**Background**

A components maker supplies builders of small humanoids, walking legs and pan-tilt heads. Its customers now use one-sided servos and have to make their own support opposite the driven shaft. It wants a dual-shaft digital servo, sold as a complete joint with a fixed and a moving U bracket.

The maker has moulding, presswork, machining, gear cutting, heat treatment, casting and electronics lines. Regional suppliers cover sintering, plating, springs, rubber, motors and standard parts.

**Goals**

- 60,000 joints a year.
- Stall torque of 15 kg cm (1.47 N m) at 5 V and 1.67 N m at 6.8 V, drawing no more than 17 W.
- 429 degrees a second, unloaded, at 6.8 V.
- 270 degrees of travel for command pulses of 500 to 2500 µs.
- Steady work with 2 kg centred on the moving bracket's mounting face.
- No more than 1 degree of free play at the moving bracket.
- Works cost below 9 US dollars, with brackets and screws.

**Constraints**

- Set straight, with both brackets and all screw heads, the joint fits 75 x 22 x 66 mm, the last along the output axis. The lead is not counted.
- Mass no more than 95 g.
- The output takes standard horns: 25-tooth spline, 5.9 mm across, with an M3 centre thread.
- Both sides of the moving bracket fasten to four M2.5 threads on a 14 mm circle.
- Both mounting faces pass M2.5 screws on a 10 mm grid, so that joints can be chained.
- Supply is 4.8 to 6.8 V through a 300 mm lead with a three-way 2.54 mm plug, supply in the middle. The host cuts the supply to stop the joint.
- Use is indoors and dry; no protection from water is needed.
- A user can reach the gears with an ordinary screwdriver.

---

**What loads the joint**

Stall is the worst load given: 1.67 N m at the output. On a last wheel of 8.5 mm pitch radius that is 1.67 / 0.0085 = 196 N at the teeth. Steady work is 2 kg at the bracket's reach, about a third of stall.

**Fitting a motor, a sensor and two shaft ends into 22 mm**

1. **The motor stands beside the output, parallel to it.** In line with the output it would take the place of the position sensor. The sensor would then need its own gear, and that gear's play would enter every reading. A 17 x 20 mm brushed motor at the far end of a 40 x 20 x 40 mm case leaves the output axis free. With drafted 1 mm walls it has about 0.4 mm on each side.

2. **Only one shaft end is driven.** A through shaft would have to pass the sensor and the board. The second end is a fixed stub on the rear cover, on which a free horn turns. It carries side load and no torque.

3. **The reach is 27.5 mm, between two limits.** At 135 degrees the long bracket's web edge must pass the case. With a 20 mm web in 2 mm sheet, that needs a reach of at least 26.2 mm. The drive's rating of 0.55 N m carries 2 kg no further out than 28.0 mm. At 27.5 mm the edge clears the case by 25.5 sin 135° + 10 cos 135° − 10 = 0.96 mm.

**Getting 1.67 N m from 17 W**

4. **Four spur meshes, 275:1.** The controller limits the motor to a mean of 2.94 A. At 3.16 mN m per A, less 0.1 A of friction, that is 9.0 mN m. With an assumed efficiency of 0.68 the ratio must be 1.67 / (0.0090 x 0.68), about 273.
   - A worm of the same ratio, at about 0.4 efficiency, would need 15 mN m, or 4.9 A. The 6.8 V supply can push only 3.7 A through 1.85 ohm of winding, bridge and lead.
   - Three spur meshes need 6.5:1 each. An 11-tooth pinion of module 0.5 would then drive a wheel 36 mm across, in a joint that may be 22 mm wide.
   - Four meshes, 10:50, 11:49, 9:36 and 11:34, keep the largest wheel to 17.4 mm.

5. **Two gear shafts, folded back on each other.** The first and third gears share one pin. The second turns above the motor's pinion, on a pin in a hollow post. The post has a window through which the first wheel reaches that pinion, and the second wheel is a hat that straddles the post.

6. **Metal follows load.** With losses spread evenly, the meshes carry about 5, 22, 82 and 196 N.
   - The first wheel is brass; the later ones are 42CrMo4.
   - The second wheel stays as quenched and tempered bar.
   - The third wheel, its pinions and the output teeth are hardened, as Hertz pressure in the last two meshes is 1700 MPa or more.
   - The 2 mm pins are hardened needle rollers, for an estimated 620 MPa of bending, still to be tested.

**Holding the output shaft**

7. **One 6 x 10 x 3 mm ball bearing sits inside the output gear, one in the gear cover.** Nesting the lower one saves height. It takes about 155 N of the 209 N normal tooth load and the upper one 54 N. At stall the bracket's load, 61 N shared by its two arms, adds up to 29 and 59 N, so they see at most 184 and 113 N; the supplier has to confirm the rating. The lower bearing stands on a boss of the middle case's deck, which it tips with 184 x 3.15 = 580 N mm. The deck is therefore 2.4 mm thick there, with ribs on both sides.

8. **A potentiometer reads the output directly.** A magnetic encoder would not wear, but the cost aim favours a 5 kilohm track. A sprung nylon key in the output gear grips its shaft without play.

**Case, horns and brackets**

9. **The case is moulded in PA6-GF30, in three parts.** Milled aluminium would weigh about twice as much and need several holdings per part. At 60,000 a year moulds form the gear seats, posts and screw bosses at no further cost. That asks for 0.5 degrees of draft and walls of about 1 mm. No seals are needed.

10. **The horns are turned 6061-T6.** The spline grips over 2.5 mm. With all teeth sharing, its flanks see 591 N / 15.6 mm² = 38 MPa. Four screws on the 14 mm circle take 60 N each.

11. **The brackets are stamped from 2 mm 5052-H32.** At stall the driven arm bends with about 24 MPa across its screw holes. The idler horn floats 0.4 mm each way, which takes up scatter in the bracket's span.

12. **The controller limits the travel.** A spline tooth is 14.4 degrees, too coarse for setting neutral. Neutral and both ends are therefore taught to each servo through the signal wire.

**Making**

- Moulded: three case parts, strain relief (TPE), potentiometer key (PA6).
- Turned and hobbed: pinions and wheels. The wheels' bores are broached to grip their pinions' teeth.
- Metal injection moulded: output gear, whose spline is finer than our hobs. It is then tapped, hardened and ground on its bearing seats.
- Turned: horns and brass pin bushes.
- Stamped and bent: both brackets.
- Etched and placed: control board.
- Bought: motor, potentiometer, bearings, pins, screws, lead with plug.

**Assembly**

1. Lay the board, with lead, strain relief and motor wires, on the rear cover's pegs.
2. Fit the potentiometer under the deck. Turn the deck over; add bush, post pin, first gear and middle pin.
3. Screw the motor to the deck.
4. Hold the deck 15 mm above its final place and solder two motor and three potentiometer wires. Their loops allow this lift. Lower the deck.
5. Add the second gear, the output gear with key and lower bearing, and the third gear; grease the teeth.
6. Press two bushes and the upper bearing into the gear cover, then close it with four long screws into the rear cover.
7. Screw on the short bracket.
8. Draw the drive horn home with an M3 screw in the shaft, which spares the lower bearing the push, and take the screw out again. Fit the idler horn, slide on the long bracket, and drive the centre screws and eight horn screws.
9. Teach neutral and both ends against a gauge.

For service, both brackets and the drive horn come off first, then the four case screws. The gears then lie open.

**Check against the brief**

- Stall torque at 6.8 V: 2.84 A x 3.16 mN m x 275.4 x 0.68 = 1.68 N m. To be tested, as the efficiency is assumed.
- Stall torque at 5 V: 5 / 1.85 = 2.7 A gives 1.54 N m, cold. With the winding 80 K warmer, 5 / 2.35 = 2.1 A gives only 1.2 N m, a miss that calls for a motor of lower resistance at the same torque per ampere. To be tested.
- 17 W: an estimated 2.45 A x 6.8 V = 16.7 W, cold. A warm winding can draw 6.8² / 2.35 = 19.7 W, so the firmware must cap the supply's current too. Warm, 17 W then gives only about 1.5 N m at 6.8 V, a miss that the motor of lower resistance must cure as well. To be tested.
- Speed: (6.8 − 0.28) V / 3.16 mV s / 275.4 = 7.5 rad/s, or 429 degrees a second. To be tested, as this leaves no margin; at 5 V it is only 311.
- Travel: missed. The sizes give 270 degrees, with 0.96 mm of clearance at both ends, but from about straight downward the lead is in the web's way.
- 2 kg: 2 x 9.81 x 0.0275 = 0.54 N m, against 0.55. The winding's rise, estimated at 80 K, is to be tested. Firmware holds the current to 0.75 A rms over a minute, so lifting, which takes 1.01 A, cannot be continuous. There steady work is missed: the motor must bear that current, or the buyer name a share of lifting.
- Free play: an estimated 0.8 degrees from gears and bores, to be tested. The drive horn's splined bore is a light press, as 0.02 mm of play there, on a 2.75 mm radius, would add 0.4 degrees and miss the target. The press makes the horn harder to pull off for service.
- Size: met, 64.5 x 20 x 59.4 mm of the 75 x 22 x 66 allowed.
- Mass: an estimated 85 g, to be weighed.
- Spline, horn circle, 10 mm grid, lead and plug: met, with 25 teeth at 5.9 mm and M3, four M2.5 at 14 mm, 2.8 mm holes at 10 mm, 300 mm, and three contacts at 2.54 mm, supply in the middle.
- Supply range and command pulses: to be tested with the control board.
- Stop by cutting the supply: missed, as 2 kg could then drop. The switch for the motor's winding, under the weak spots, is meant to slow the drop; if the buyer does not take that for a stop, a brake must be added.
- Access to the gears: all screws are cross-recessed, and a screwdriver's blade fits the 2.2 mm between the drive horn's disc and the gear cover, to lever the horn off. To be tested with the light press, as the pull goes through the upper bearing's balls.
- Cost at 60,000 a year: not costed. The moulded case, potentiometer and brushed motor serve it. Parts, labour and the lines' capacity have to be worked out before release.

Weak spots, each open until its remedy is in:

- There is no stop inside the gearbox. Pushed 2.2 degrees past either end, the web strikes the case. A cushioned stop must be added, or the teeth's load in a full-speed strike worked out.
- From about straight downward the web pushes the lead aside, so the robot's builder must route it. Nipped in the 0.96 mm beside the case, its 1.5 mm wires could short the supply. The lead must leave at the motor end, which the web does not reach; its way past the motor, and out through the 5 mm between case and short bracket, has to be worked out.
- Without power only friction holds the joint. As the host stops it by cutting the supply, 2 kg could drop on a hand. The board must get a switch that shorts the motor's winding whenever power is off, so that the load sinks slowly; how slowly is to be tested, and its room and cost worked out.
- The first two meshes have only about 0.08 mm between wheel tips and pinion root (9 − 7.675 − 1.245 in the first), so the moulded centres are the first thing to measure; if they scatter by more, the wheels' tips must be shortened.

The model that follows does not yet have the lead's new exit or the winding's switch. I will not release it until both are in and the open points are settled.

design.py (build123d, millimetres) builds the pieces and their assembly, and ends with product, the parts list, where each made piece names the folder of its shop programs. Its other words: bodies: what moves as one, the first standing still; joins: how the copies of a body hold; joints: a tree, each at 0 in the pose drawn; couples: gears, screws, belts and cables; cables: drawn only; order: each copy with the way it comes from, and how far; show: about six seconds of the product at work; yearly: how many are made in a year; spec: the ratings, loads, sizes and flows of such a product; drives: what moves each axis; tools: tool points with their payload. Part 1 of 2:

FILE: design.py
"""Dual-shaft robot servo, 15 kg cm and 270 degrees, with a short fixed and a long moving U bracket.

Pieces are built with z along the output axis and x along the case. Heights ending in _Z count from the case's rear face.
"""
import math
from collections import namedtuple

from build123d import *


# Case
CASE_L, CASE_W, CASE_H = 40, 20, 40
LEAD_END = 10  # from the output axis to the end that the lead leaves
MOTOR_END = LEAD_END - CASE_L
CASE_X = LEAD_END - CASE_L / 2
REAR_SEAM_Z, GEAR_SEAM_Z, SEAM_BREAK = 11, 27.5, 0.15  # the rims' broken edges make a fine groove at each seam
CORNER_R = 1.5
BEVEL_W, BEVEL_H = 0.8, 1.6
BOSS_D, BOSS_H = 13, 1.8  # round boss on each end face
RECESS_R, RECESS_H = 2.2, 2  # corner recesses for the case screws' heads
SCREW_IN = 2.5  # case screws, from the edges
CORNERS = [(x, y * (CASE_W / 2 - SCREW_IN)) for x in (MOTOR_END + SCREW_IN, LEAD_END - SCREW_IN) for y in (1, -1)]
WALL, FLOOR, SKIN = 1, 1.2, 0.8  # sides; end faces and deck; under a blind hole
DRAFT = 0.5
POST_R, SCREW_BOSS_R, PILOT_DEPTH = 1.75, 2.1, 4.6  # corner posts; bosses of the bracket screws
LIP_T, LIP_H, LIP_PLAY, LIP_TAPER = 1, 1, 0.04, 6  # lips and spigots taper, so they centre a cover that is 0.1 small
SPIGOT_H = 1.5  # the rear cover's posts enter the middle case
RIB_T, RIB_REACH, RIB_XS = 1, 2.3, (-8, 2)  # ribs that pinch the board; reach from the outside
CEILING_Z, UNDER_DECK_Z = CASE_H - FLOOR, GEAR_SEAM_Z - FLOOR
DECK_PAD_T, DECK_RIB_T, BOSS_ROOT = 2.4, 0.8, 0.3  # the deck under the lower bearing's boss, its ribs to the walls, and the boss's root
LEAD_IN = 0.3  # mouths of seats and pilots

# Gear train: 50/10 x 49/11 x 36/9 x 34/11 = 275.4
# At stall the meshes carry 5, 22, 82 and 196 N. The last two press their flanks with up to 1900 MPa and are hardened; the second with 1250.
Gear = namedtuple("Gear", "module teeth shift tip_d backlash angle", defaults=(20,))
FINE_BACKLASH = 0.05  # off the teeth of the first three wheels, for the scatter of the moulded centres
MOTOR_PINION, WHEEL_1 = Gear(0.3, 10, 0.4, 3.75, 0.02), Gear(0.3, 50, -0.4, 15.35, FINE_BACKLASH)  # on the shop's finest hob
PINION_1, WHEEL_2 = Gear(0.3, 11, 0.5, 4.15, 0.02), Gear(0.3, 49, -0.5, 15, FINE_BACKLASH)
PINION_2, WHEEL_3 = Gear(0.4, 9, 0.5, 4.7, 0.02), Gear(0.4, 36, -0.5, 14.8, FINE_BACKLASH)
PINION_3, OUTPUT_WHEEL = Gear(0.5, 11, 0.5, 6.95, 0.02), Gear(0.5, 34, -0.5, 17.4, 0.03)
MIDDLE_X = -PINION_3.module * (PINION_3.teeth + OUTPUT_WHEEL.teeth) / 2
MOTOR_X = MIDDLE_X - PINION_2.module * (PINION_2.teeth + WHEEL_3.teeth) / 2
PIN_D, PIN_END = 2, 0.25  # at stall the third gear bends the middle pin with 620 MPa
GEAR_BORE, BORE_LEAD = 2.02, 0.15  # reamed; bores and teeth together leave the arm 0.8 degrees of backlash
MIDDLE_PIN_L, POST_PIN_L, PIN_FLOAT = 13.8, 7.8, 0.1  # both pins stand in blind sockets, and are captive between deck and cover
BUSH_D, BUSH_L, BUSH_BOSS_D, BUSH_PROUD, BUSH_LEAD = 4, 1.6, 5.8, 0.2, 0.15
BUSH_PRESS, WHEEL_PRESS = 0.03, 0.015  # interference on a diameter: under the bush's knurl; on the tips of a pinion's shortened teeth
PUSH_FIT = 0.02  # play of a captive part in its moulded seat; at the tight end of the mould's scatter it is a light press
LIGHT_PRESS = 0.03  # interference of the upper bearing in its moulded seat
BEARING_PRESS, BEARING_SLIDE = 0.006, 0.004  # on the output gear's ground seats: N6 round the lower bearing, h5 in the upper one
END_PLAY, PINION_PROUD = 0.1, 0.1
GEAR_FLOAT = 3 * END_PLAY  # along each pin; at either end of it the gears' faces stay 0.2 apart
MOTOR_PINION_Z, MOTOR_PINION_L = GEAR_SEAM_Z - 0.5, 2
PINION_1_Z, PINION_1_L, WHEEL_1_T, SEAT_1_D = GEAR_SEAM_Z + BUSH_PROUD + END_PLAY, 3.2, 0.8, 3.5
PINION_3_Z, PINION_3_L, WHEEL_3_T, SEAT_3_D = PINION_1_Z + PINION_1_L + END_PLAY, 6.4, 2.2, 6.1
GEARS_TOP_Z = PINION_3_Z + PINION_3_L
COVER_BUSH_Z = GEARS_TOP_Z + END_PLAY
PINS_TOP_Z = COVER_BUSH_Z + BUSH_L - PIN_FLOAT
WHEEL_2_Z, WHEEL_2_T, HAT_D, HAT_BORE, HAT_H, HAT_TOP, SEAT_2_D = 29.3, 1.3, 8.6, 7, 5.4, 1.5, 3.9
PINION_2_Z = WHEEL_2_Z + HAT_H - HAT_TOP - PINION_PROUD
PINION_2_L = GEARS_TOP_Z - PINION_2_Z
TOWER_D, TOWER_BORE, TOWER_NECK, WINDOW_Z = 6.4, 4.4, 4.8, 29.3  # hollow post over the motor pinion
WINDOW_X = MOTOR_X + 0.9  # the post is open from here on, so the first wheel slides straight in with 0.4 to spare

# Output shaft and its MR106 bearings
BEARING_BORE, BEARING_D, BEARING_W = 6, 10, 3
RACE_D, RACE_GAP = 7.8, 0.04
OUTPUT_Z, OUTPUT_HUB_D, OUTPUT_TEETH_Z, OUTPUT_T = 29.15, 12.5, 31, 3.6
DECK_BOSS_Z, SEAT_D, POCKET_D = OUTPUT_Z + BEARING_W - 0.1, BEARING_BORE - BEARING_SLIDE, BEARING_D - BEARING_PRESS
SHOULDER_D, RING_RELIEF_D, RING_RELIEF = 6.8, 8.8, 0.25  # each shoulder touches one ring only
UPPER_BEARING_Z, SHAFT_HOLE_D, SHAFT_FLOAT = 37.7, 6.6, 0.2  # the float keeps the case screws from preloading the bearings
SHAFT_ROOT = 0.4  # chamfer from the wheel's face to the shaft
BLADE_T = 1.5  # flat end of the potentiometer's shaft
KEY_L, KEY_W, KEY_H, KEY_WALL = 5.6, 3.1, 2.2, 0.8  # nylon key, shaped like a chain link
KEY_PRESS, KEY_GRIP, KEY_ROOM_D = 0.06, 0.04, 4.4  # its ends are tight in the gear and its sides on the blade; they spring out into a round room
SPLINE = Gear(0.22, 25, 0.6, 5.9, 0.02, 30)  # standard 25-tooth servo spline, 5.9 across, with an M3 centre thread
SPLINE_PRESS, SPLINE_TIP_PRESS = 0.01, 0.015  # interference in the drive horn, on each tooth's thickness and on the tips' diameter; 0.02 of play there would add 0.4 degrees at the arm
SPLINE_L, CENTRE_THREAD, CENTRE_THREAD_L, CENTRE_HOLE_L = 3.2, 3, 5, 6.5

# Horns: 20 discs with four M2.5 on the standard 14 circle of servo brackets
HORN_D, HORN_T, HUB_D, HORN_CIRCLE, HORN_THREAD = 20, 2.5, 9, 14, 2.5
DRIVE_FACE_Z, IDLER_FACE_Z = 46.5, -5.5
DRIVE_HORN_H, IDLER_HORN_H = 4.3, 3.3
SPLINE_Z = DRIVE_FACE_Z - DRIVE_HORN_H
CHIP_GROOVE_D, CHIP_GROOVE_W = 6.4, 0.7  # at the floor of the spline's socket, where the broach runs out
STUB_D, STUB_PLAY, STUB_END_Z, STUB_BOSS_Z = 6, 0.2, -5, 2.5  # idler's plain bearing
IDLER_RECESS_D, IDLER_RECESS = 7.5, 0.9  # the idler floats 0.4 each way, for the scatter of the bracket's span
EDGE = 0.2  # broken edges and lead-ins

# Brackets
SHEET, BRACKET_W = 2, 20
BEND_R = 2
REACH, LIFT = 27.5, 45  # axis to the outside of the long web; its angle above straight
ARM_HOLE_D, ARM_CENTRE_D = 2.8, 8
ARM_HOLE_ANGLES = (0, 90, 180, 270, 45, -45)  # four screws, and two spare holes toward the web
WEB_HOLE_D, WEB_CENTRE_D, WEB_PITCH = 2.8, 6, 10  # the inner four holes pass the M2.5 screws of the next servo's horn
SHORT_WEB_X = -37  # outside of the short web
FLANGE_X, FLANGE_R, FLANGE_CENTRE_D, FLANGE_HOLE_D = -20, 1.5, 8, 2.2
REAR_PITCH = 15
REAR_HOLES = [(FLANGE_X + x * REAR_PITCH / 2, y * REAR_PITCH / 2) for x in (-1, 1) for y in (1, -1)]
FRONT_PITCH = 7
FRONT_HOLES = [(FLANGE_X, FRONT_PITCH), (FLANGE_X, -FRONT_PITCH), (FLANGE_X - FRONT_PITCH, 0)]

# Screws: thread, length, head diameter, head height, length of the point
Screw = namedtuple("Screw", "d length head_d head_h point")
CASE_SCREW, POT_SCREW = Screw(1.7, 32, 3.2, 1.41, 1.36), Screw(1.7, 4, 3.2, 1.41, 1.36)
BRACKET_SCREW, HORN_SCREW = Screw(2, 6, 3.4, 1.4, 0.6), Screw(HORN_THREAD, SHEET + HORN_T, 4.5, 1.7, 0.3)
MOTOR_SCREW, CENTRE_SCREW = Screw(1.6, 5, 3.2, 1.3, 0.2), Screw(CENTRE_THREAD, 5, 5.6, 2.4, 0.36)
IDLER_SCREW, IDLER_FLANGE_D, IDLER_FLANGE_T = Screw(2.6, 6, 5.2, 2.6, 0.8), 7, 0.6
PILOT, SCREW_PLAY = 0.8, 0.2  # pilot hole as a share of the thread; clearance of a through hole

# Motor and potentiometer
MOTOR_D, MOTOR_L, MOTOR_Z, MOTOR_SHAFT_D = 17, 20, 24.5, 1.5
MOTOR_BOSS_D, MOTOR_BOSS_H, MOTOR_SCREW_Y = 6, 1.2, 5.5
MOTOR_TAB_X, MOTOR_TAB_Y, MOTOR_TAB_L = 5.5, 2.5, 2.2
MOTOR_VENT_X, MOTOR_VENT_D, MOTOR_PEG_L = -5.5, 1.6, 1  # a peg of the deck enters this hole in the can's face, and lines up the screw holes
ARMATURE_D, ARMATURE_L = 12, 13
CRADLE_ANGLE, CRADLE_Z, SEAT_PLAY = 40, 12, 0.2
POT_D, POT_H, POT_EAR_T, POT_SHAFT_D, POT_EAR = 10, 4, 0.6, 3, 5
POT_SCREWS = [(POT_EAR, POT_EAR), (-POT_EAR, -POT_EAR)]
POT_FACE_Z, POT_PILOT_L = GEAR_SEAM_Z - DECK_PAD_T, 2.4
CRUSH_RIB_D, CRUSH = 0.8, 0.08  # three crush ribs in its pilot centre it under the bearing's boss; their interference on the diameter
POT_BACK_Z = POT_FACE_Z - POT_H - POT_EAR_T
POT_TAB_PITCH, POT_TAB_Y, POT_TAB_L = 1.5, 2.5, 1.5

# Board, strain relief, lead and plug
BOARD_Z, BOARD_T, BOARD_FROM, BOARD_TO, BOARD_W, BOARD_CORNER = 13, 1, -10.3, 8.7, 17.4, 4.5
LEAD_PADS = [(1.6, y) for y in (-2.2, 0, 2.2)]  # ground, supply, signal
MOTOR_PADS = [(-4.9, y) for y in (-0.7, -4.1)]
POT_PADS = [(5.6 - k * POT_TAB_PITCH, 5) for k in range(3)]  # 3.3 V, wiper, ground
BOARD_PEGS, PEG_D, PEG_HOLE_D, PEG_POST_D = [(RIB_XS[0], 7), (RIB_XS[1], -7)], 1.2, 1.3, 2.2  # two pegs of the rear cover locate the board
RELIEF_W, RELIEF_H, COLLAR_L, NOSE_L, NOSE_W, NOSE_H = 7, 4.2, 1.3, 4, 6, 3.2
RELIEF_Z = 8.3
RELIEF_NECK, NECK_DROP, RELIEF_PLAY = 5.7, 1.35, 0.05  # the neck's width, and how far it reaches past the wires' middle
NOTCH_H = REAR_SEAM_Z - RELIEF_Z + NECK_DROP
BACKING_GAP = 5.2  # the wires pass between two ribs, which back the relief's inner flange against a push
WIRE_D, WIRE_GRIP, RELIEF_FLANGE = 1.5, 0.2, 1.2  # the relief's slot squeezes the lead; its inner flange overlaps the notch all round
PLUG_X, PLUG_Y, FOLD_R, FOLD_TO = 92, 45, 8, 70  # fold and plug of the lead, which is 300 long
PLUG_L, PLUG_W, PLUG_T, PLUG_PITCH = 14, 7.8, 2.6, 2.54  # standard three-way servo plug

ON_FLOOR = (Align.CENTER, Align.CENTER, Align.MIN)


def level(z):
    return Plane.XY.offset(z)


def polar(r, angle):
    return r * math.cos(angle), r * math.sin(angle)


def root_d(gear):
    return gear.module * (gear.teeth - 2.5 + 2 * gear.shift)


def flank(gear, foot_d=None):
    """Radius and half angle of a tooth at its foot, and at the start, middle and end of its involute."""
    pressure = math.radians(gear.angle)
    base, foot, tip = gear.module * gear.teeth / 2 * math.cos(pressure), (foot_d or root_d(gear)) / 2, gear.tip_d / 2
    at_base = (math.pi / 2 + 2 * gear.shift * math.tan(pressure) - gear.backlash / gear.module) / gear.teeth + math.tan(pressure) - pressure
    start = max(base, foot)
    rolls = [(r, math.acos(base / r)) for r in (start, (start + tip) / 2, tip)]
    return [(foot, at_base)] * (foot < base) + [(r, at_base - math.tan(roll) + roll) for r, roll in rolls]


def teeth(gear, foot_d=None):
    """A gear's outline, with a tooth on +x."""
    side, pitch = flank(gear, foot_d), 2 * math.pi / gear.teeth
    (foot, foot_half), tip = side[0], side[-1][0]
    rise, fall = ([polar(r, way * half) for r, half in side] for way in (-1, 1))
    with BuildLine() as tooth:
        for points in (rise, fall):
            ThreePointArc(*points[-3:])
            if len(points) > 3:
                Line(*points[:2])
        ThreePointArc(rise[-1], (tip, 0), fall[-1])
        ThreePointArc(fall[0], polar(foot, pitch / 2), polar(foot, pitch - foot_half))
    with BuildSketch() as outline:
        add(Face(Wire([edge.rotate(Axis.Z, 360 * k / gear.teeth) for k in range(gear.teeth) for edge in tooth.edges()])))
    return outline.sketch


def keyed_bore(pinion, seat_d):
    """A wheel's broached bore, which grips its pinion's shortened teeth, and the drill that goes before the broach."""
    return pinion._replace(tip_d=seat_d - WHEEL_PRESS), math.ceil(root_d(pinion) * 10 + 0.5) / 10


BORE_1, BORE_2, BORE_3 = keyed_bore(PINION_1, SEAT_1_D), keyed_bore(PINION_2, SEAT_2_D), keyed_bore(PINION_3, SEAT_3_D)
SPLINE_BORE = SPLINE._replace(tip_d=SPLINE.tip_d - SPLINE_TIP_PRESS, backlash=SPLINE.backlash + SPLINE_PRESS), 5.4


def half_section(*points):
    """Section of a turned piece, from (diameter, z) points."""
    with BuildSketch(Plane.XZ) as section:
        Polygon(*[(d / 2, z) for d, z in points], align=None)
    return section.sketch


def drafted(sketch, height, angle=DRAFT):
    """The sketch raised by the height (lowered, if it is negative), its sides leaning in."""
    root = Plane(sketch.faces()[0].center(), z_dir=(0, 0, height))
    prisms = [Solid.extrude(face, (0, 0, height)) for face in sketch.faces()]
    return [prism.draft(prism.faces().sort_by(Axis.Z)[1:-1], root, angle) for prism in prisms]


def case_outline(z, inset=0):
    with BuildSketch(level(z)) as outline:
        with Locations((CASE_X, 0)):
            RectangleRounded(CASE_L - 2 * inset, CASE_W - 2 * inset, max(CORNER_R - inset, 0.6))
    return outline.sketch


def corner_pads(z, radius, inset, centres=CORNERS):
    """Fills each corner out from the given radius round its screw, up to the case's outline less the inset."""
    with BuildSketch(level(z)) as pads:
        with Locations(*[(x + math.copysign(SCREW_IN, x), y + math.copysign(SCREW_IN, y)) for x, y in centres]):
            RectangleRounded(2 * (SCREW_IN + radius), 2 * (SCREW_IN + radius), radius)
        with Locations((CASE_X, 0)):
            RectangleRounded(CASE_L - 2 * inset, CASE_W - 2 * inset, max(CORNER_R - inset, 0.6), mode=Mode.INTERSECT)
    return pads.sketch


def wall_bosses(z, centres):
    """Screw bosses that run out into the nearest wall."""
    with BuildSketch(level(z)) as bosses:
        for x, y in centres:
            SlotCenterPoint((x, y + math.copysign(2, y)) if y else (x - 2, y), (x, y), 2 * SCREW_BOSS_R)
        with Locations((CASE_X, 0)):
            Rectangle(CASE_L - 1.5 * WALL, CASE_W - 1.5 * WALL, mode=Mode.INTERSECT)
    return bosses.sketch


def board_ribs(z, inset):
    with BuildSketch(level(z)) as ribs:
        with Locations(*[(x, way * (CASE_W - inset - RIB_REACH) / 2) for x in RIB_XS for way in (1, -1)]):
            Rectangle(RIB_T, RIB_REACH - inset)
    return ribs.sketch


def circles(z, d, centres=((0, 0),)):
    with BuildSketch(level(z)) as rounds:
        with Locations(*centres):
            Circle(d / 2)
    return rounds.sketch


def sector(z, inner_d, outer_d, half_angle):
    """Part of a ring round the motor's axis, on the side toward the middle pin."""
    with BuildSketch(level(z)) as part:
        with Locations((MOTOR_X, 0)):
            Circle(outer_d / 2)
            if inner_d:
                Circle(inner_d / 2, mode=Mode.SUBTRACT)
            Polygon((0, 0), *[polar(2 * outer_d, math.radians(a)) for a in (-half_angle, 0, half_angle)], align=None, mode=Mode.INTERSECT)
    return part.sketch


def post_window(z):
    """What is cut from the post on the side toward the middle pin."""
    with BuildSketch(level(z)) as window:
        with Locations((MOTOR_X, 0)):
            Circle(TOWER_D / 2 + 0.05)
        with Locations((WINDOW_X, 0)):
            Rectangle(TOWER_D, 2 * TOWER_D, align=(Align.MIN, Align.CENTER), mode=Mode.INTERSECT)
    return window.sketch


def peg(d, length):
    """A locating peg on z = 0, with a lead-in at its tip."""
    with BuildPart() as pin:
        revolve(half_section((0, 0), (d, 0), (d, length - LEAD_IN), (d - LEAD_IN, length), (0, length)), Axis.Z)
    return pin.part


def cover_blank(seam_z, face_z):
    """Either cover as a plain cup: drafted sides, bevelled end face and round boss."""
    way, height = math.copysign(1, face_z - seam_z), abs(face_z - seam_z)
    with BuildPart() as cup:
        add(drafted(case_outline(seam_z), way * (height - BEVEL_H)))
        add(drafted(cup.faces().sort_by(Axis.Z)[-1 if way > 0 else 0], way * BEVEL_H, math.degrees(math.atan(BEVEL_W / BEVEL_H))))
        revolve(half_section((0, face_z), (BOSS_D, face_z), (BOSS_D - 0.6, face_z + way * BOSS_H), (0, face_z + way * BOSS_H)), Axis.Z)
        fillet(cup.edges().group_by(Axis.Z)[-1 if way > 0 else 0], 0.6)
        chamfer(cup.edges().group_by(Axis.Z)[0 if way > 0 else -1], SEAM_BREAK)
        add(drafted(case_outline(seam_z, WALL), way * (height - FLOOR)), mode=Mode.SUBTRACT)
        fillet(cup.edges().filter_by_position(Axis.Z, face_z - way * FLOOR - 0.01, face_z - way * FLOOR + 0.01), 0.5)
    return cup.part


def make_gear_cover():
    pins, up, down = [(MIDDLE_X, 0), (MOTOR_X, 0)], (0, 0, 1), (0, 0, -1)
    recess_z, seat_z, seat_d = CASE_H - RECESS_H, UPPER_BEARING_Z + BEARING_W, BEARING_D - LIGHT_PRESS
    with BuildPart() as cover:
        add(cover_blank(GEAR_SEAM_Z, CASE_H))
        # corner posts, and the recesses for the screws' heads
        extrude(corner_pads(CEILING_Z, RECESS_R + WALL, 0.75 * WALL), RECESS_H - FLOOR + WALL, dir=down)
        add(drafted(corner_pads(recess_z, POST_R, 0.6 * WALL), GEAR_SEAM_Z - recess_z))
        extrude(corner_pads(recess_z, RECESS_R, -WALL), RECESS_H, mode=Mode.SUBTRACT)
        add(drafted(circles(recess_z, CASE_SCREW.d + 1.75 * SCREW_PLAY, CORNERS), GEAR_SEAM_Z - recess_z), mode=Mode.SUBTRACT)
        # bosses for the short bracket
        add(drafted(wall_bosses(CEILING_Z, FRONT_HOLES), FLOOR - PILOT_DEPTH - SKIN))
        extrude(circles(CASE_H, PILOT * BRACKET_SCREW.d, FRONT_HOLES), PILOT_DEPTH, dir=down, mode=Mode.SUBTRACT)
        # bosses of the pin bushes and of the bearing, tied by a rib
        extrude(circles(CEILING_Z, BUSH_BOSS_D, pins), CEILING_Z - COVER_BUSH_Z - BUSH_PROUD, dir=down)
        extrude(circles(CEILING_Z, BEARING_D + 2 * FLOOR), CEILING_Z - UPPER_BEARING_Z, dir=down)
        with BuildSketch(level(CEILING_Z)):
            with Locations((MOTOR_X / 2, 0)):
                Rectangle(-MOTOR_X, RIB_T)
        extrude(amount=-SKIN)
        extrude(circles(COVER_BUSH_Z, BUSH_D, pins), BUSH_L, dir=up, mode=Mode.SUBTRACT)
        # bearing seat with its lead-in, and the shaft's hole
        revolve(half_section((0, UPPER_BEARING_Z), (BEARING_D + 2 * LEAD_IN, UPPER_BEARING_Z), (seat_d, UPPER_BEARING_Z + LEAD_IN), (seat_d, seat_z),
                             (RING_RELIEF_D, seat_z), (RING_RELIEF_D, seat_z + 0.1), (SHAFT_HOLE_D, seat_z + 0.1),
                             (SHAFT_HOLE_D, CASE_H + BOSS_H), (0, CASE_H + BOSS_H)), Axis.Z, mode=Mode.SUBTRACT)
    return cover.part


def make_middle_case():
    motor, middle, down = [(MOTOR_X, 0)], [(MIDDLE_X, 0)], (0, 0, -1)
    motor_screws = [(MOTOR_X, y) for y in (MOTOR_SCREW_Y, -MOTOR_SCREW_Y)]
    tower_z, boss_d = PINION_2_Z + END_PLAY - GEAR_FLOAT, BEARING_BORE - PUSH_FIT
    pilot_z, pilot_d, motor_pilot_d = POT_FACE_Z - POT_PILOT_L, POT_D + SEAT_PLAY, MOTOR_BOSS_D + 2 * PUSH_FIT
    with BuildPart() as case:
        add(drafted(case_outline(REAR_SEAM_Z), GEAR_SEAM_Z - REAR_SEAM_Z))
        chamfer(case.edges().group_by(Axis.Z)[0] + case.edges().group_by(Axis.Z)[-1], SEAM_BREAK)
        add(drafted(case_outline(REAR_SEAM_Z, WALL), UNDER_DECK_Z - REAR_SEAM_Z), mode=Mode.SUBTRACT)
        fillet(case.edges().filter_by_position(Axis.Z, UNDER_DECK_Z - 0.01, UNDER_DECK_Z + 0.01), 0.35)
        # lips that locate the gear cover; gear 1 slides in through the gap between them
        with BuildSketch(level(GEAR_SEAM_Z), mode=Mode.PRIVATE) as lips:
            with Locations((CASE_X, 0)):
                Rectangle(CASE_L - 2 * (WALL + LIP_PLAY), CASE_W - 2 * (WALL + LIP_PLAY))
                Rectangle(CASE_L - 2 * (WALL + LIP_PLAY + LIP_T), CASE_W - 2 * (WALL + LIP_PLAY + LIP_T), mode=Mode.SUBTRACT)
            with Locations(*CORNERS):
                Rectangle(2 * RECESS_R, 2 * RECESS_R, mode=Mode.SUBTRACT)
            with Locations(*middle):
                Rectangle(WHEEL_1.tip_d + 1, CASE_W, mode=Mode.SUBTRACT)
        add(drafted(lips.sketch, LIP_H, LIP_TAPER))
        # under the deck: the motor's pads, peg and cradle, and the board's ribs
        with BuildSketch(level(UNDER_DECK_Z)):
            with Locations(*motor):
                Circle(MOTOR_BOSS_D / 2 + FLOOR)
                SlotCenterToCenter(2 * MOTOR_SCREW_Y, MOTOR_SCREW.d + 2 * WALL, rotation=90)
            SlotCenterPoint((MOTOR_X + MOTOR_VENT_X / 2, 0), (MOTOR_X + MOTOR_VENT_X, 0), MOTOR_VENT_D + SKIN)
            with Locations(*middle):
                Circle(BUSH_BOSS_D / 2)
        extrude(amount=MOTOR_Z - UNDER_DECK_Z)
        with Locations(Pos(MOTOR_X + MOTOR_VENT_X, 0, MOTOR_Z) * Rot(180, 0, 0)):
            add(peg(MOTOR_VENT_D - SEAT_PLAY / 2, MOTOR_PEG_L))
        add(drafted(sector(UNDER_DECK_Z, MOTOR_D + SEAT_PLAY, MOTOR_D + SEAT_PLAY + 2.2 * WALL, CRADLE_ANGLE), CRADLE_Z - UNDER_DECK_Z))
        add(drafted(board_ribs(UNDER_DECK_Z, 0.6 * WALL), BOARD_Z + BOARD_T - UNDER_DECK_Z))
        # pad under the lower bearing, tied by ribs to three walls and the bush's boss; in it the potentiometer's pilot, beside it its screw bosses
        extrude(circles(UNDER_DECK_Z, pilot_d + 2 * WALL), UNDER_DECK_Z - pilot_z, dir=down)
        with BuildSketch(level(UNDER_DECK_Z), mode=Mode.PRIVATE) as ribs:
            Rectangle(DECK_RIB_T, CASE_W - 1.2 * WALL)
            with Locations((LEAD_END - 0.6 * WALL, 0)):
                Rectangle(LEAD_END - MIDDLE_X - WALL, DECK_RIB_T, align=(Align.MAX, Align.CENTER))
        add(drafted(ribs.sketch, pilot_z - UNDER_DECK_Z))
        add(drafted(circles(UNDER_DECK_Z, 2 * POT_SCREW.d + 0.3, POT_SCREWS), POT_FACE_Z - POT_H - UNDER_DECK_Z))
        revolve(half_section((0, POT_FACE_Z), (pilot_d, POT_FACE_Z), (pilot_d, pilot_z + LEAD_IN), (pilot_d + LEAD_IN, pilot_z), (0, pilot_z)), Axis.Z, mode=Mode.SUBTRACT)
        with Locations(Pos(0, 0, POT_FACE_Z) * Rot(180, 0, 0)):
            with PolarLocations((POT_D - CRUSH + CRUSH_RIB_D) / 2, 3):
                add(peg(CRUSH_RIB_D, POT_PILOT_L - 2 * LEAD_IN))
        extrude(circles(UNDER_DECK_Z, PILOT * POT_SCREW.d, POT_SCREWS), UNDER_DECK_Z - POT_BACK_Z, dir=down, mode=Mode.SUBTRACT)
        # boss of the lower bearing, braced to the lips and bored for the potentiometer's shaft
        revolve(half_section((0, GEAR_SEAM_Z), (SHOULDER_D + 2 * BOSS_ROOT, GEAR_SEAM_Z), (SHOULDER_D, GEAR_SEAM_Z + BOSS_ROOT), (SHOULDER_D, OUTPUT_Z), (boss_d, OUTPUT_Z),
                             (boss_d, DECK_BOSS_Z - LEAD_IN), (BEARING_BORE - 2 * LEAD_IN, DECK_BOSS_Z), (0, DECK_BOSS_Z)), Axis.Z)
        with BuildSketch(level(GEAR_SEAM_Z)):
            Rectangle(2 * DECK_RIB_T, CASE_W - 2 * WALL - LIP_T)
        extrude(amount=LIP_H)
        extrude(circles(POT_FACE_Z, POT_SHAFT_D + 0.4), DECK_BOSS_Z - POT_FACE_Z, mode=Mode.SUBTRACT)
        # post over the motor pinion, with its window toward gear 1; the motor's pilot
        extrude(circles(GEAR_SEAM_Z, TOWER_D, motor), WINDOW_Z + WALL - GEAR_SEAM_Z)
        extrude(circles(WINDOW_Z + WALL, TOWER_NECK, motor), tower_z - WINDOW_Z - WALL)
        extrude(circles(MOTOR_Z, TOWER_BORE, motor), WINDOW_Z - MOTOR_Z, mode=Mode.SUBTRACT)
        extrude(post_window(MOTOR_Z), WINDOW_Z - MOTOR_Z, mode=Mode.SUBTRACT)
        extrude(circles(MOTOR_Z, motor_pilot_d, motor), UNDER_DECK_Z - MOTOR_Z, mode=Mode.SUBTRACT)
        with Locations((MOTOR_X, 0, MOTOR_Z)):
            Cone(motor_pilot_d / 2 + LEAD_IN, motor_pilot_d / 2, LEAD_IN, align=ON_FLOOR, mode=Mode.SUBTRACT)
        # sockets of the pins and the bush; screw holes
        extrude(circles(PINS_TOP_Z - POST_PIN_L, PIN_D + PUSH_FIT, motor), POST_PIN_L, mode=Mode.SUBTRACT)
        extrude(circles(PINS_TOP_Z - MIDDLE_PIN_L, PIN_D + 2 * PUSH_FIT, middle), MIDDLE_PIN_L, mode=Mode.SUBTRACT)
        extrude(circles(GEAR_SEAM_Z + BUSH_PROUD - BUSH_L, BUSH_D, middle), BUSH_L, mode=Mode.SUBTRACT)
        extrude(circles(MOTOR_Z, MOTOR_SCREW.d + SCREW_PLAY, motor_screws), GEAR_SEAM_Z - MOTOR_Z, mode=Mode.SUBTRACT)
        extrude(circles(UNDER_DECK_Z, CASE_SCREW.d + SCREW_PLAY, CORNERS), FLOOR, mode=Mode.SUBTRACT)
    return case.part


def notch_outline():
    with BuildSketch(level(REAR_SEAM_Z)) as notch:
        with Locations((LEAD_END, 0)):
            Rectangle(3 * WALL, RELIEF_NECK + RELIEF_PLAY)
    return notch.sketch


def make_rear_cover():
    spigot_z = REAR_SEAM_Z + SPIGOT_H
    with BuildPart() as cover:
        add(cover_blank(REAR_SEAM_Z, 0))
        # the idler's stub, with its screw boss in a hollow of the round boss
        extrude(circles(FLOOR - BOSS_H, BOSS_D - 3 * WALL), BOSS_H, mode=Mode.SUBTRACT)
        revolve(half_section((0, STUB_END_Z), (STUB_D - STUB_PLAY - 0.7, STUB_END_Z), (STUB_D - STUB_PLAY - 0.1, STUB_END_Z + 0.3), (STUB_D - STUB_PLAY, -BOSS_H),
                             (2 * IDLER_SCREW.d + 0.1, -BOSS_H), (2 * IDLER_SCREW.d, STUB_BOSS_Z), (0, STUB_BOSS_Z)), Axis.Z)
        extrude(circles(STUB_END_Z, PILOT * IDLER_SCREW.d), STUB_BOSS_Z - STUB_END_Z, mode=Mode.SUBTRACT)
        # corner posts, whose tips locate the middle case, and the bosses for the short bracket
        add(drafted(corner_pads(FLOOR, POST_R, 0.75 * WALL), REAR_SEAM_Z - FLOOR))
        add(drafted(corner_pads(REAR_SEAM_Z, POST_R - 0.1, WALL + LIP_PLAY), SPIGOT_H, LIP_TAPER / 2))
        add(drafted(corner_pads(FLOOR, SCREW_BOSS_R, 0.6 * WALL, CORNERS[:2]), BRACKET_SCREW.length - SHEET + 0.2 - FLOOR))
        add(drafted(wall_bosses(FLOOR, REAR_HOLES[2:]), PILOT_DEPTH + SKIN - FLOOR))
        extrude(circles(0, PILOT * BRACKET_SCREW.d, REAR_HOLES + CORNERS[2:]), PILOT_DEPTH, mode=Mode.SUBTRACT)
        extrude(circles(PILOT_DEPTH, PILOT * CASE_SCREW.d, CORNERS), spigot_z - PILOT_DEPTH, mode=Mode.SUBTRACT)
        # ribs that carry the board, two of them with a post and a peg
        add(drafted(board_ribs(FLOOR, 0.75 * WALL), REAR_SEAM_Z - FLOOR))
        with BuildSketch(level(REAR_SEAM_Z)):
            with Locations(*[(x, way * (CASE_W / 2 - (WALL + RIB_REACH) / 2)) for x in RIB_XS for way in (1, -1)]):
                Rectangle(SKIN, RIB_REACH - WALL - 0.2)
        extrude(amount=BOARD_Z - REAR_SEAM_Z)
        add(drafted(circles(FLOOR, PEG_POST_D, BOARD_PEGS), BOARD_Z - FLOOR))
        with Locations(*[(x, y, BOARD_Z) for x, y in BOARD_PEGS]):
            add(peg(PEG_D, BOARD_T + LEAD_IN))
        # the strain relief's notch, and the ribs behind its flange
        add(drafted(notch_outline(), -NOTCH_H), mode=Mode.SUBTRACT)
        with BuildSketch(level(FLOOR), mode=Mode.PRIVATE) as backing:
            with Locations((LEAD_END - 2 * WALL - RELIEF_PLAY - RIB_T / 2, 0)):
                Rectangle(RIB_T, CASE_W - 2 * SCREW_IN)
                Rectangle(RIB_T, BACKING_GAP, mode=Mode.SUBTRACT)
            with Locations(*CORNERS):
                Circle(POST_R - LEAD_IN, mode=Mode.SUBTRACT)
        add(drafted(backing.sketch, REAR_SEAM_Z - FLOOR))
    return cover.part


def make_strain_relief():
    """Its origin is where the lead passes the case's outer face."""
    inside, neck_z = -WALL - RELIEF_PLAY, NOTCH_H / 2 - NECK_DROP
    with BuildPart() as relief:
        # inner flange, neck and collar; the neck fills the notch up to the seam
        for x, length, z, width, height in ((inside - WALL, WALL, neck_z, RELIEF_NECK + 2 * RELIEF_FLANGE, NOTCH_H + 2 * RELIEF_FLANGE),
                                            (inside, -inside, neck_z, RELIEF_NECK, NOTCH_H), (0, COLLAR_L, 0, RELIEF_W, RELIEF_H)):
            with BuildSketch(Plane.YZ.offset(x)):
                with Locations((0, z)):
                    RectangleRounded(width, height, 0.3)
            extrude(amount=length)
        for x, width, height in ((COLLAR_L, RELIEF_W - 0.4, RELIEF_H - 0.6), (COLLAR_L + NOSE_L, NOSE_W, NOSE_H)):
            with BuildSketch(Plane.YZ.offset(x)):
                RectangleRounded(width, height, 0.6)
        loft()
        with BuildSketch(Plane.YZ):
            SlotOverall(3 * WIRE_D, WIRE_D - WIRE_GRIP)
        extrude(amount=COLLAR_L + NOSE_L, both=True, mode=Mode.SUBTRACT)
    return relief.part


def pinion_section(gear, length, bore, seat_d=None, seat_l=0):
    """Turned outline of a pinion. At z = 0 its bore has a lead-in, and its teeth are shortened into a seat for the wheel."""
    lead = gear.module / 2
    seat = [(seat_d - 2 * lead, 0), (seat_d, lead), (seat_d, seat_l), (gear.tip_d, seat_l)] if seat_d else [(gear.tip_d, 0)]
    return [(bore, BORE_LEAD), (bore + 2 * BORE_LEAD, 0), *seat, (gear.tip_d, length - lead), (gear.tip_d - 2 * lead, length), (bore, length)]


MOTOR_PINION_SECTION = pinion_section(MOTOR_PINION, MOTOR_PINION_L, MOTOR_SHAFT_D - 0.05)
PINION_1_SECTION = pinion_section(PINION_1, PINION_1_L, GEAR_BORE, SEAT_1_D, WHEEL_1_T + PINION_PROUD)
PINION_2_SECTION = pinion_section(PINION_2, PINION_2_L, GEAR_BORE, SEAT_2_D, HAT_TOP + PINION_PROUD)
PINION_3_SECTION = pinion_section(PINION_3, PINION_3_L, GEAR_BORE, SEAT_3_D, WHEEL_3_T + PINION_PROUD)


def pinion(gear, section):
    with BuildPart() as piece:
        extrude(teeth(gear), section[-1][1])
        revolve(half_section(*section), Axis.Z, mode=Mode.INTERSECT)
    return piece.part


def make_motor_pinion():
    return pinion(MOTOR_PINION, MOTOR_PINION_SECTION)


def make_pinion_1():
    return pinion(PINION_1, PINION_1_SECTION)


def make_pinion_2():
    return pinion(PINION_2, PINION_2_SECTION)


def make_pinion_3():
    return pinion(PINION_3, PINION_3_SECTION)


def make_wheel_1():
    with BuildPart() as wheel:
        extrude(teeth(WHEEL_1), WHEEL_1_T)
        extrude(teeth(*BORE_1), WHEEL_1_T, mode=Mode.SUBTRACT)
    return wheel.part


def make_wheel_2():
    """A hat that straddles the post: teeth on its brim, its pinion in its crown."""
    with BuildPart() as wheel:
        extrude(teeth(WHEEL_2), WHEEL_2_T)
        revolve(half_section((0, WHEEL_2_T), (HAT_D, WHEEL_2_T), (HAT_D, HAT_H - EDGE), (HAT_D - 2 * EDGE, HAT_H), (0, HAT_H)), Axis.Z)
        extrude(circles(0, HAT_BORE), HAT_H - HAT_TOP, mode=Mode.SUBTRACT)
        extrude(teeth(*BORE_2), HAT_H, mode=Mode.SUBTRACT)
    return wheel.part


def make_wheel_3():
    with BuildPart() as wheel:
        extrude(teeth(WHEEL_3), WHEEL_3_T)
        extrude(teeth(*BORE_3), WHEEL_3_T, mode=Mode.SUBTRACT)
    return wheel.part


TEETH_FROM, SEAT_FROM, SPLINE_FROM = OUTPUT_TEETH_Z - OUTPUT_Z, UPPER_BEARING_Z - SHAFT_FLOAT - OUTPUT_Z, SPLINE_Z - OUTPUT_Z  # along the output gear
KEY_FROM, TEETH_TO, OUTPUT_L = BEARING_W + RING_RELIEF, TEETH_FROM + OUTPUT_T, SPLINE_FROM + SPLINE_L


def output_gear(stock=0):
    """The output gear, with this much stock on its bearing seats. As moulded it has no thread."""
    seat_d, pocket_d, seat_to = SEAT_D + 2 * stock, POCKET_D - 2 * stock, SEAT_FROM + SHAFT_FLOAT + BEARING_W
    with BuildPart() as gear:
        extrude(level(TEETH_FROM) * teeth(OUTPUT_WHEEL), OUTPUT_T)
        extrude(level(SPLINE_FROM - EDGE) * teeth(SPLINE), SPLINE_L + EDGE)
        revolve(half_section((0, 0), (OUTPUT_HUB_D, 0), (OUTPUT_HUB_D, TEETH_FROM), (SHOULDER_D + 2 * SHAFT_ROOT, TEETH_TO),
                             (SHOULDER_D, TEETH_TO + SHAFT_ROOT), (SHOULDER_D, SEAT_FROM), (seat_d, SEAT_FROM),
                             (seat_d, seat_to), (SPLINE.tip_d + 0.02, SPLINE_FROM - EDGE), (0, SPLINE_FROM - EDGE)), Axis.Z)
        # lead-in of the spline
        revolve(half_section((SPLINE.tip_d - 0.9, OUTPUT_L + 0.1), (SPLINE.tip_d + 0.2, OUTPUT_L - 0.45), (SPLINE.tip_d + 0.2, OUTPUT_L + 0.1)), Axis.Z, mode=Mode.SUBTRACT)
        # pockets of the lower bearing and of the potentiometer's key
        revolve(half_section((0, 0), (BEARING_D + 0.6, 0), (pocket_d, 0.3 + stock), (pocket_d, BEARING_W), (RING_RELIEF_D, BEARING_W),
                             (RING_RELIEF_D, KEY_FROM), (0, KEY_FROM)), Axis.Z, mode=Mode.SUBTRACT)
        with BuildSketch(level(KEY_FROM)):
            SlotOverall(KEY_L - KEY_PRESS, KEY_W - KEY_PRESS)
            Circle(KEY_ROOM_D / 2)
        extrude(amount=KEY_H, mode=Mode.SUBTRACT)
        # cored hole and centre thread
        add(drafted(circles(OUTPUT_L, 0.8 * CENTRE_THREAD), -CENTRE_HOLE_L), mode=Mode.SUBTRACT)
        if not stock:
            extrude(circles(OUTPUT_L, CENTRE_THREAD - 0.5), -CENTRE_HOLE_L, mode=Mode.SUBTRACT)
            extrude(circles(OUTPUT_L, CENTRE_THREAD), -CENTRE_THREAD_L, mode=Mode.SUBTRACT)
    return gear.part


def make_output_gear():
    # metal injection moulded instead of turned and cut, as its spline is finer than the shop's hobs
    return output_gear()


def make_potentiometer_key():
    """It goes in either way up."""
    with BuildPart() as key:
        with BuildSketch():
            SlotOverall(KEY_L, KEY_W)
            SlotOverall(KEY_L - 2 * KEY_WALL, BLADE_T - KEY_GRIP, mode=Mode.SUBTRACT)
        extrude(amount=KEY_H)
        chamfer(key.edges().group_by(Axis.Z)[0] + key.edges().group_by(Axis.Z)[-1], EDGE)
    return key.part


def make_pin_bush():
    outside, lead = BUSH_D + BUSH_PRESS, BUSH_LEAD
    with BuildPart() as bush:
        revolve(half_section((PIN_D, 0), (outside - 2 * lead, 0), (outside, lead), (outside, BUSH_L), (PIN_D + 2 * lead, BUSH_L), (PIN_D, BUSH_L - lead)), Axis.Z)
    return bush.part


def horn_section(height):
    """Outside of either horn, from its outer face at z = 0 to the end of its hub."""
    return [(HORN_D - 2 * EDGE, 0), (HORN_D, EDGE), (HORN_D, HORN_T - EDGE), (HORN_D - 2 * EDGE, HORN_T), (HUB_D, HORN_T), (HUB_D, height - EDGE), (HUB_D - 2 * EDGE, height)]


HORN_HOLES = [polar(HORN_CIRCLE / 2, k * math.pi / 2) for k in range(4)]
HORN_WEB, HORN_HOLE_D = DRIVE_HORN_H - SPLINE_L, 3.2


def make_drive_horn():
    with BuildPart() as horn:
        revolve(half_section((HORN_HOLE_D, 0), *horn_section(DRIVE_HORN_H), (HORN_HOLE_D, DRIVE_HORN_H)), Axis.Z)
        extrude(level(HORN_WEB) * teeth(*SPLINE_BORE), SPLINE_L, mode=Mode.SUBTRACT)
        extrude(circles(HORN_WEB, CHIP_GROOVE_D), CHIP_GROOVE_W, mode=Mode.SUBTRACT)
        extrude(circles(0, HORN_THREAD, HORN_HOLES), HORN_T, mode=Mode.SUBTRACT)
    return horn.part


def make_idler_horn():
    with BuildPart() as horn:
        revolve(half_section((STUB_D, IDLER_RECESS), (IDLER_RECESS_D, IDLER_RECESS), (IDLER_RECESS_D, 0), *horn_section(IDLER_HORN_H),
                             (STUB_D + 2 * EDGE, IDLER_HORN_H), (STUB_D, IDLER_HORN_H - EDGE)), Axis.Z)
        extrude(circles(0, HORN_THREAD, HORN_HOLES), HORN_T, mode=Mode.SUBTRACT)
    return horn.part


def channel(web_x, tip_x, low, high):
    """Section of a U bracket: the outside of its web, the tips of its legs and their inner faces."""
    inner_x = web_x + math.copysign(SHEET, tip_x - web_x)
    with BuildSketch(Plane.XZ) as section:
        Polygon((tip_x, low), (inner_x, low), (inner_x, high), (tip_x, high), (tip_x, high + SHEET), (web_x, high + SHEET), (web_x, low - SHEET), (tip_x, low - SHEET), align=None)
        for x, radius in ((inner_x, BEND_R), (web_x, BEND_R + SHEET)):
            fillet(section.vertices().filter_by_position(Axis.X, x - 0.01, x + 0.01), radius)
    return section.sketch


def web_holes(x, z, centre_d, columns):
    with BuildSketch(Plane.YZ.offset(x)) as holes:
        with Locations((0, z)):
            Circle(centre_d / 2)
            with GridLocations(WEB_PITCH, WEB_PITCH, 2, columns):
                Circle(WEB_HOLE_D / 2)
    return holes.sketch


ARM_HOLES = [polar(HORN_CIRCLE / 2, math.radians(angle)) for angle in ARM_HOLE_ANGLES]


def make_long_bracket():
    with BuildPart() as bracket:
        extrude(channel(REACH, 0, IDLER_FACE_Z, DRIVE_FACE_Z), BRACKET_W / 2, both=True)
        for z in (IDLER_FACE_Z - SHEET, DRIVE_FACE_Z):
            extrude(circles(z, BRACKET_W), SHEET)
            with BuildSketch(level(z)):
                Circle(ARM_CENTRE_D / 2)
                with Locations(*ARM_HOLES):
                    Circle(ARM_HOLE_D / 2)
            extrude(amount=SHEET, mode=Mode.SUBTRACT)
        extrude(web_holes(REACH, (IDLER_FACE_Z + DRIVE_FACE_Z) / 2, WEB_CENTRE_D, 4), -SHEET, mode=Mode.SUBTRACT)
    return bracket.part


def make_short_bracket():
    with BuildPart() as bracket:
        extrude(channel(SHORT_WEB_X, FLANGE_X, 0, CASE_H), BRACKET_W / 2, both=True)
        # square flange on the rear cover, round one on the gear cover
        with BuildSketch(level(-SHEET)):
            with Locations((FLANGE_X, 0)):
                RectangleRounded(BRACKET_W, BRACKET_W, FLANGE_R)
        extrude(amount=SHEET)
        extrude(circles(CASE_H, BRACKET_W, [(FLANGE_X, 0)]), SHEET)
        for z, holes in ((-SHEET, REAR_HOLES), (CASE_H, FRONT_HOLES)):
            extrude(circles(z, FLANGE_CENTRE_D, [(FLANGE_X, 0)]), SHEET, mode=Mode.SUBTRACT)
            extrude(circles(z, FLANGE_HOLE_D, holes), SHEET, mode=Mode.SUBTRACT)
        extrude(web_holes(SHORT_WEB_X, CASE_H / 2, FLANGE_CENTRE_D, 2), SHEET, mode=Mode.SUBTRACT)
    return bracket.part


BOARD_OUTLINE = [(BOARD_FROM, -BOARD_W / 2), (BOARD_TO - BOARD_CORNER, -BOARD_W / 2), (BOARD_TO, BOARD_CORNER - BOARD_W / 2),
                 (BOARD_TO, BOARD_W / 2 - BOARD_CORNER), (BOARD_TO - BOARD_CORNER, BOARD_W / 2), (BOARD_FROM, BOARD_W / 2)]


def make_control_board():
    with BuildPart() as board:
        with BuildSketch():
            Polygon(*BOARD_OUTLINE, align=None)
            with Locations(*BOARD_PEGS):
                Circle(PEG_HOLE_D / 2, mode=Mode.SUBTRACT)
        extrude(amount=BOARD_T)
    return board.part


def make_motor():
    """Its origin is the middle of the can's front face."""
    with BuildPart() as can:
        extrude(circles(0, MOTOR_D), -MOTOR_L)
        fillet(can.edges().filter_by(GeomType.CIRCLE), 0.6)
        extrude(circles(-MOTOR_L - MOTOR_BOSS_H, MOTOR_BOSS_D), MOTOR_L + 2 * MOTOR_BOSS_H)
        with Locations(*[(MOTOR_TAB_X, y, -MOTOR_L - MOTOR_TAB_L) for y in (MOTOR_TAB_Y, -MOTOR_TAB_Y)]):
            Box(0.3, 1.6, MOTOR_TAB_L, align=ON_FLOOR)
        extrude(circles(-MOTOR_L / 2, ARMATURE_D + 0.6), ARMATURE_L / 2 + 0.2, both=True, mode=Mode.SUBTRACT)
        extrude(circles(MOTOR_BOSS_H, MOTOR_SHAFT_D + 0.04), -MOTOR_L - MOTOR_BOSS_H - 0.6, mode=Mode.SUBTRACT)
        extrude(circles(0, MOTOR_SCREW.d, [(0, MOTOR_SCREW_Y), (0, -MOTOR_SCREW_Y)]), -2.8, mode=Mode.SUBTRACT)
        extrude(circles(0, MOTOR_VENT_D, [(MOTOR_VENT_X, 0)]), -2 * MOTOR_PEG_L, mode=Mode.SUBTRACT)
    return can.part


def make_motor_rotor():
    with BuildPart() as rotor:
        extrude(circles(-MOTOR_L / 2, ARMATURE_D), ARMATURE_L / 2, both=True)
        with PolarLocations(ARMATURE_D / 2, 3):
            Box(6, 1.2, 2 * MOTOR_L, mode=Mode.SUBTRACT)
        extrude(circles(-MOTOR_L - 0.4, MOTOR_SHAFT_D), MOTOR_L + 0.4 + MOTOR_PINION_Z + MOTOR_PINION_L - MOTOR_Z)
        chamfer(rotor.edges().group_by(Axis.Z)[-1], 0.15)
    return rotor.part


def make_potentiometer():
    """Its origin is the middle of its back."""
    with BuildPart() as body:
        extrude(circles(0, POT_D), POT_EAR_T + POT_H)
        with BuildSketch():
            SlotCenterPoint((0, 0), POT_SCREWS[0], POT_SCREW.head_d + 0.2)
            with Locations(*POT_SCREWS):
                Circle((POT_SCREW.d + SCREW_PLAY) / 2, mode=Mode.SUBTRACT)
        extrude(amount=POT_EAR_T)
        with Locations(*[(k * POT_TAB_PITCH, POT_TAB_Y, -POT_TAB_L) for k in (-1, 0, 1)]):
            Box(0.8, 0.3, POT_TAB_L, align=ON_FLOOR)
        extrude(circles(POT_EAR_T, POT_SHAFT_D + 0.04), POT_H, mode=Mode.SUBTRACT)
    return body.part


def make_potentiometer_shaft():
    flats_z = OUTPUT_Z + BEARING_W - POT_BACK_Z
    with BuildPart() as shaft:
        extrude(circles(POT_EAR_T, POT_SHAFT_D), flats_z + KEY_H - POT_EAR_T)
        with Locations(*[(0, way * (POT_SHAFT_D + BLADE_T) / 2, flats_z) for way in (1, -1)]):
            Box(POT_SHAFT_D, POT_SHAFT_D, KEY_H, align=ON_FLOOR, mode=Mode.SUBTRACT)
        chamfer(shaft.edges().group_by(Axis.Z)[-1], 0.3)
    return shaft.part


def ring(bore, outside, length, lead):
    with BuildPart() as piece:
        extrude(circles(0, outside), length)
        if bore:
            extrude(circles(0, bore), length, mode=Mode.SUBTRACT)
        chamfer(piece.edges().filter_by(GeomType.CIRCLE), lead)
    return piece.part


def make_inner_ring():
    return ring(BEARING_BORE, RACE_D, BEARING_W, 0.1)


def make_outer_ring():
    return ring(RACE_D + RACE_GAP, BEARING_D, BEARING_W, 0.1)


def make_middle_pin():
    return ring(0, PIN_D, MIDDLE_PIN_L, PIN_END)


def make_post_pin():
    return ring(0, PIN_D, POST_PIN_L, PIN_END)

def pan_screw(size, flange_d=0, flange_t=0):
    """A cross-recessed pan head on z = 0, its shank toward -z."""
    radius, tip = size.head_d / 2, max(size.d / 2 - size.point * 0.55, 0.15)
    with BuildPart() as screw:
        with BuildSketch(Plane.XZ):
            with BuildLine():
                Polyline((0.55 * radius, size.head_h), (0, size.head_h), (0, -size.length), (tip, -size.length), (size.d / 2, size.point - size.length),
                         (size.d / 2, 0), (radius, 0), (radius, 0.45 * size.head_h))
                ThreePointArc((radius, 0.45 * size.head_h), (0.85 * radius, 0.8 * size.head_h), (0.55 * radius, size.head_h))
            make_face()
        revolve(axis=Axis.Z)
        if flange_d:
            extrude(circles(0, flange_d), flange_t)
        for plane in (Plane.XZ, Plane.YZ):
            with BuildSketch(plane):
                Polygon(*[(x * radius, z * size.head_h) for x, z in ((-0.2, 0.3), (0.2, 0.3), (0.6, 1), (-0.6, 1))], align=None)
            extrude(amount=0.12 * radius, both=True, mode=Mode.SUBTRACT)
    return screw.part


def make_plug():
    """Lies on z = 0 with its wires' end at the origin; two bevelled edges key it."""
    with BuildPart() as plug:
        Box(PLUG_L, PLUG_W, PLUG_T, align=(Align.MIN, Align.CENTER, Align.MIN))
        chamfer(plug.edges().filter_by(Axis.X).group_by(Axis.Z)[-1], 0.6)
        for k in (-1, 0, 1):
            with Locations((PLUG_L, k * PLUG_PITCH, PLUG_T / 2)):
                Box(12, 0.9, 0.9, mode=Mode.SUBTRACT)
            with Locations((0.65 * PLUG_L, k * PLUG_PITCH, PLUG_T)):
                Box(3, 1.3, 0.8, mode=Mode.SUBTRACT)
    return plug.part


# The servo lies on a broad side: its z is the product's y.
SERVO = Pos(0, 0, CASE_W / 2) * Rot(-90, 0, 0)


def at(x, y, z, turn=0, over=False):
    return SERVO * Pos(x, y, z) * Rot(0, 0, turn) * Rot(180 * over, 0, 0)


def spot(x, y, z):
    return [round(v, 3) for v in (x, z, CASE_W / 2 - y)]


def meshed(turn, gear, mate, toward):
    """How far the mate is turned, if it stands in the given direction from a gear with this turn."""
    return toward + 180 + 180 / mate.teeth - (turn - toward) * gear.teeth / mate.teeth


TURN_3 = meshed(-LIFT, OUTPUT_WHEEL, PINION_3, 180)
TURN_2 = meshed(TURN_3, WHEEL_3, PINION_2, 180)
TURN_1 = meshed(TURN_2, WHEEL_2, PINION_1, 0)
TURN_MOTOR = meshed(TURN_1, WHEEL_1, MOTOR_PINION, 180)

if __name__ == "__main__":
    bush, inner_ring, outer_ring = make_pin_bush(), make_inner_ring(), make_outer_ring()
    case_screw, pot_screw, motor_screw = pan_screw(CASE_SCREW), pan_screw(POT_SCREW), pan_screw(MOTOR_SCREW)
    bracket_screw, horn_screw = pan_screw(BRACKET_SCREW), pan_screw(HORN_SCREW)
    assembly = Compound(children=[
        SERVO * make_middle_case(),  # Middle case-1
        SERVO * make_gear_cover(),  # Gear cover-1
        SERVO * make_rear_cover(),  # Rear cover-1
        *[at(x, y, CASE_H - RECESS_H) * case_screw for x, y in CORNERS],  # Case screw
        at(MOTOR_X, 0, MOTOR_Z) * make_motor(),  # Motor-1
        at(MOTOR_X, 0, MOTOR_Z) * make_motor_rotor(),  # Motor rotor-1
        *[at(MOTOR_X, y, GEAR_SEAM_Z) * motor_screw for y in (MOTOR_SCREW_Y, -MOTOR_SCREW_Y)],  # Motor screw
        at(MOTOR_X, 0, MOTOR_PINION_Z, TURN_MOTOR) * make_motor_pinion(),  # Motor pinion-1
        at(MIDDLE_X, 0, GEAR_SEAM_Z + BUSH_PROUD - BUSH_L) * bush,  # Pin bush-1
        *[at(x, 0, COVER_BUSH_Z + BUSH_L, over=True) * bush for x in (MIDDLE_X, MOTOR_X)],  # Pin bush
        at(MIDDLE_X, 0, PINS_TOP_Z - MIDDLE_PIN_L) * make_middle_pin(),  # Middle pin-1
        at(MOTOR_X, 0, PINS_TOP_Z - POST_PIN_L) * make_post_pin(),  # Post pin-1
        at(MIDDLE_X, 0, PINION_1_Z, TURN_1) * make_pinion_1(),  # First pinion-1
        at(MIDDLE_X, 0, PINION_1_Z + PINION_PROUD, TURN_1) * make_wheel_1(),  # First wheel-1
        at(MOTOR_X, 0, PINION_2_Z, TURN_2) * make_pinion_2(),  # Second pinion-1
        at(MOTOR_X, 0, WHEEL_2_Z, TURN_2) * make_wheel_2(),  # Second wheel-1
        at(MIDDLE_X, 0, GEARS_TOP_Z, TURN_3, over=True) * make_pinion_3(),  # Third pinion-1
        at(MIDDLE_X, 0, GEARS_TOP_Z - PINION_PROUD - WHEEL_3_T, TURN_3) * make_wheel_3(),  # Third wheel-1
        at(0, 0, OUTPUT_Z, -LIFT) * make_output_gear(),  # Output gear-1
        at(0, 0, OUTPUT_Z + KEY_FROM, -LIFT) * make_potentiometer_key(),  # Potentiometer key-1
        *[at(0, 0, z) * inner_ring for z in (OUTPUT_Z, UPPER_BEARING_Z)],  # Bearing inner ring
        *[at(0, 0, z) * outer_ring for z in (OUTPUT_Z, UPPER_BEARING_Z)],  # Bearing outer ring
        at(0, 0, POT_BACK_Z) * make_potentiometer(),  # Potentiometer-1
        at(0, 0, POT_BACK_Z, -LIFT) * make_potentiometer_shaft(),  # Potentiometer shaft-1
        *[at(x, y, POT_BACK_Z, over=True) * pot_screw for x, y in POT_SCREWS],  # Potentiometer screw
        at(0, 0, BOARD_Z) * make_control_board(),  # Control board-1
        at(LEAD_END, 0, RELIEF_Z) * make_strain_relief(),  # Strain relief-1
        Pos(PLUG_X, PLUG_Y) * Rot(0, 0, 90) * make_plug(),  # Plug-1
        SERVO * make_short_bracket(),  # Short bracket-1
        *[at(x, y, -SHEET, over=True) * bracket_screw for x, y in REAR_HOLES],  # Bracket screw
        *[at(x, y, CASE_H + SHEET) * bracket_screw for x, y in FRONT_HOLES],  # Bracket screw
        at(0, 0, DRIVE_FACE_Z, -LIFT, over=True) * make_drive_horn(),  # Drive horn-1
        at(0, 0, DRIVE_FACE_Z) * pan_screw(CENTRE_SCREW),  # Centre screw-1
        at(0, 0, IDLER_FACE_Z, -LIFT) * make_idler_horn(),  # Idler horn-1
        at(0, 0, STUB_END_Z, over=True) * pan_screw(IDLER_SCREW, IDLER_FLANGE_D, IDLER_FLANGE_T),  # Idler screw-1
        at(0, 0, 0, -LIFT) * make_long_bracket(),  # Long bracket-1
        *[at(0, 0, IDLER_FACE_Z - SHEET, -LIFT, over=True) * Pos(x, y) * horn_screw for x, y in HORN_HOLES],  # Horn screw
        *[at(0, 0, DRIVE_FACE_Z + SHEET, -LIFT) * Pos(x, y) * horn_screw for x, y in HORN_HOLES],  # Horn screw
    ])


def copies(name, first, last):
    return [f"{name}-{k}" for k in range(first, last + 1)]


def made(folder, material, finish):
    return {"folder": folder, "material": material, "finish": finish}


def screw(name, size, pitch, grams):
    """A negative pitch cuts its own thread."""
    return {"bought": name, "material": "steel", "finish": "zinc steel", "grams": grams,
            "threads": [{"male": True, "d": size.d, "pitch": pitch, "from": [0, 0, 0], "to": [0, 0, -size.length]}]}


def tapped(d, pitch, centres, start, end):
    return [{"male": False, "d": d, "pitch": pitch, "from": [x, y, start], "to": [x, y, end]} for x, y in centres]


def hinge(name, body, x, z):
    return {"name": name, "type": "hinge", "on": "case", "moves": body, "at": spot(x, 0, z), "axis": REAR}


def mesh(follows, drive, pinion_gear, wheel_gear, between):
    return {"follows": follows, "drive": drive, "ratio": -wheel_gear.teeth / pinion_gear.teeth, "between": between}
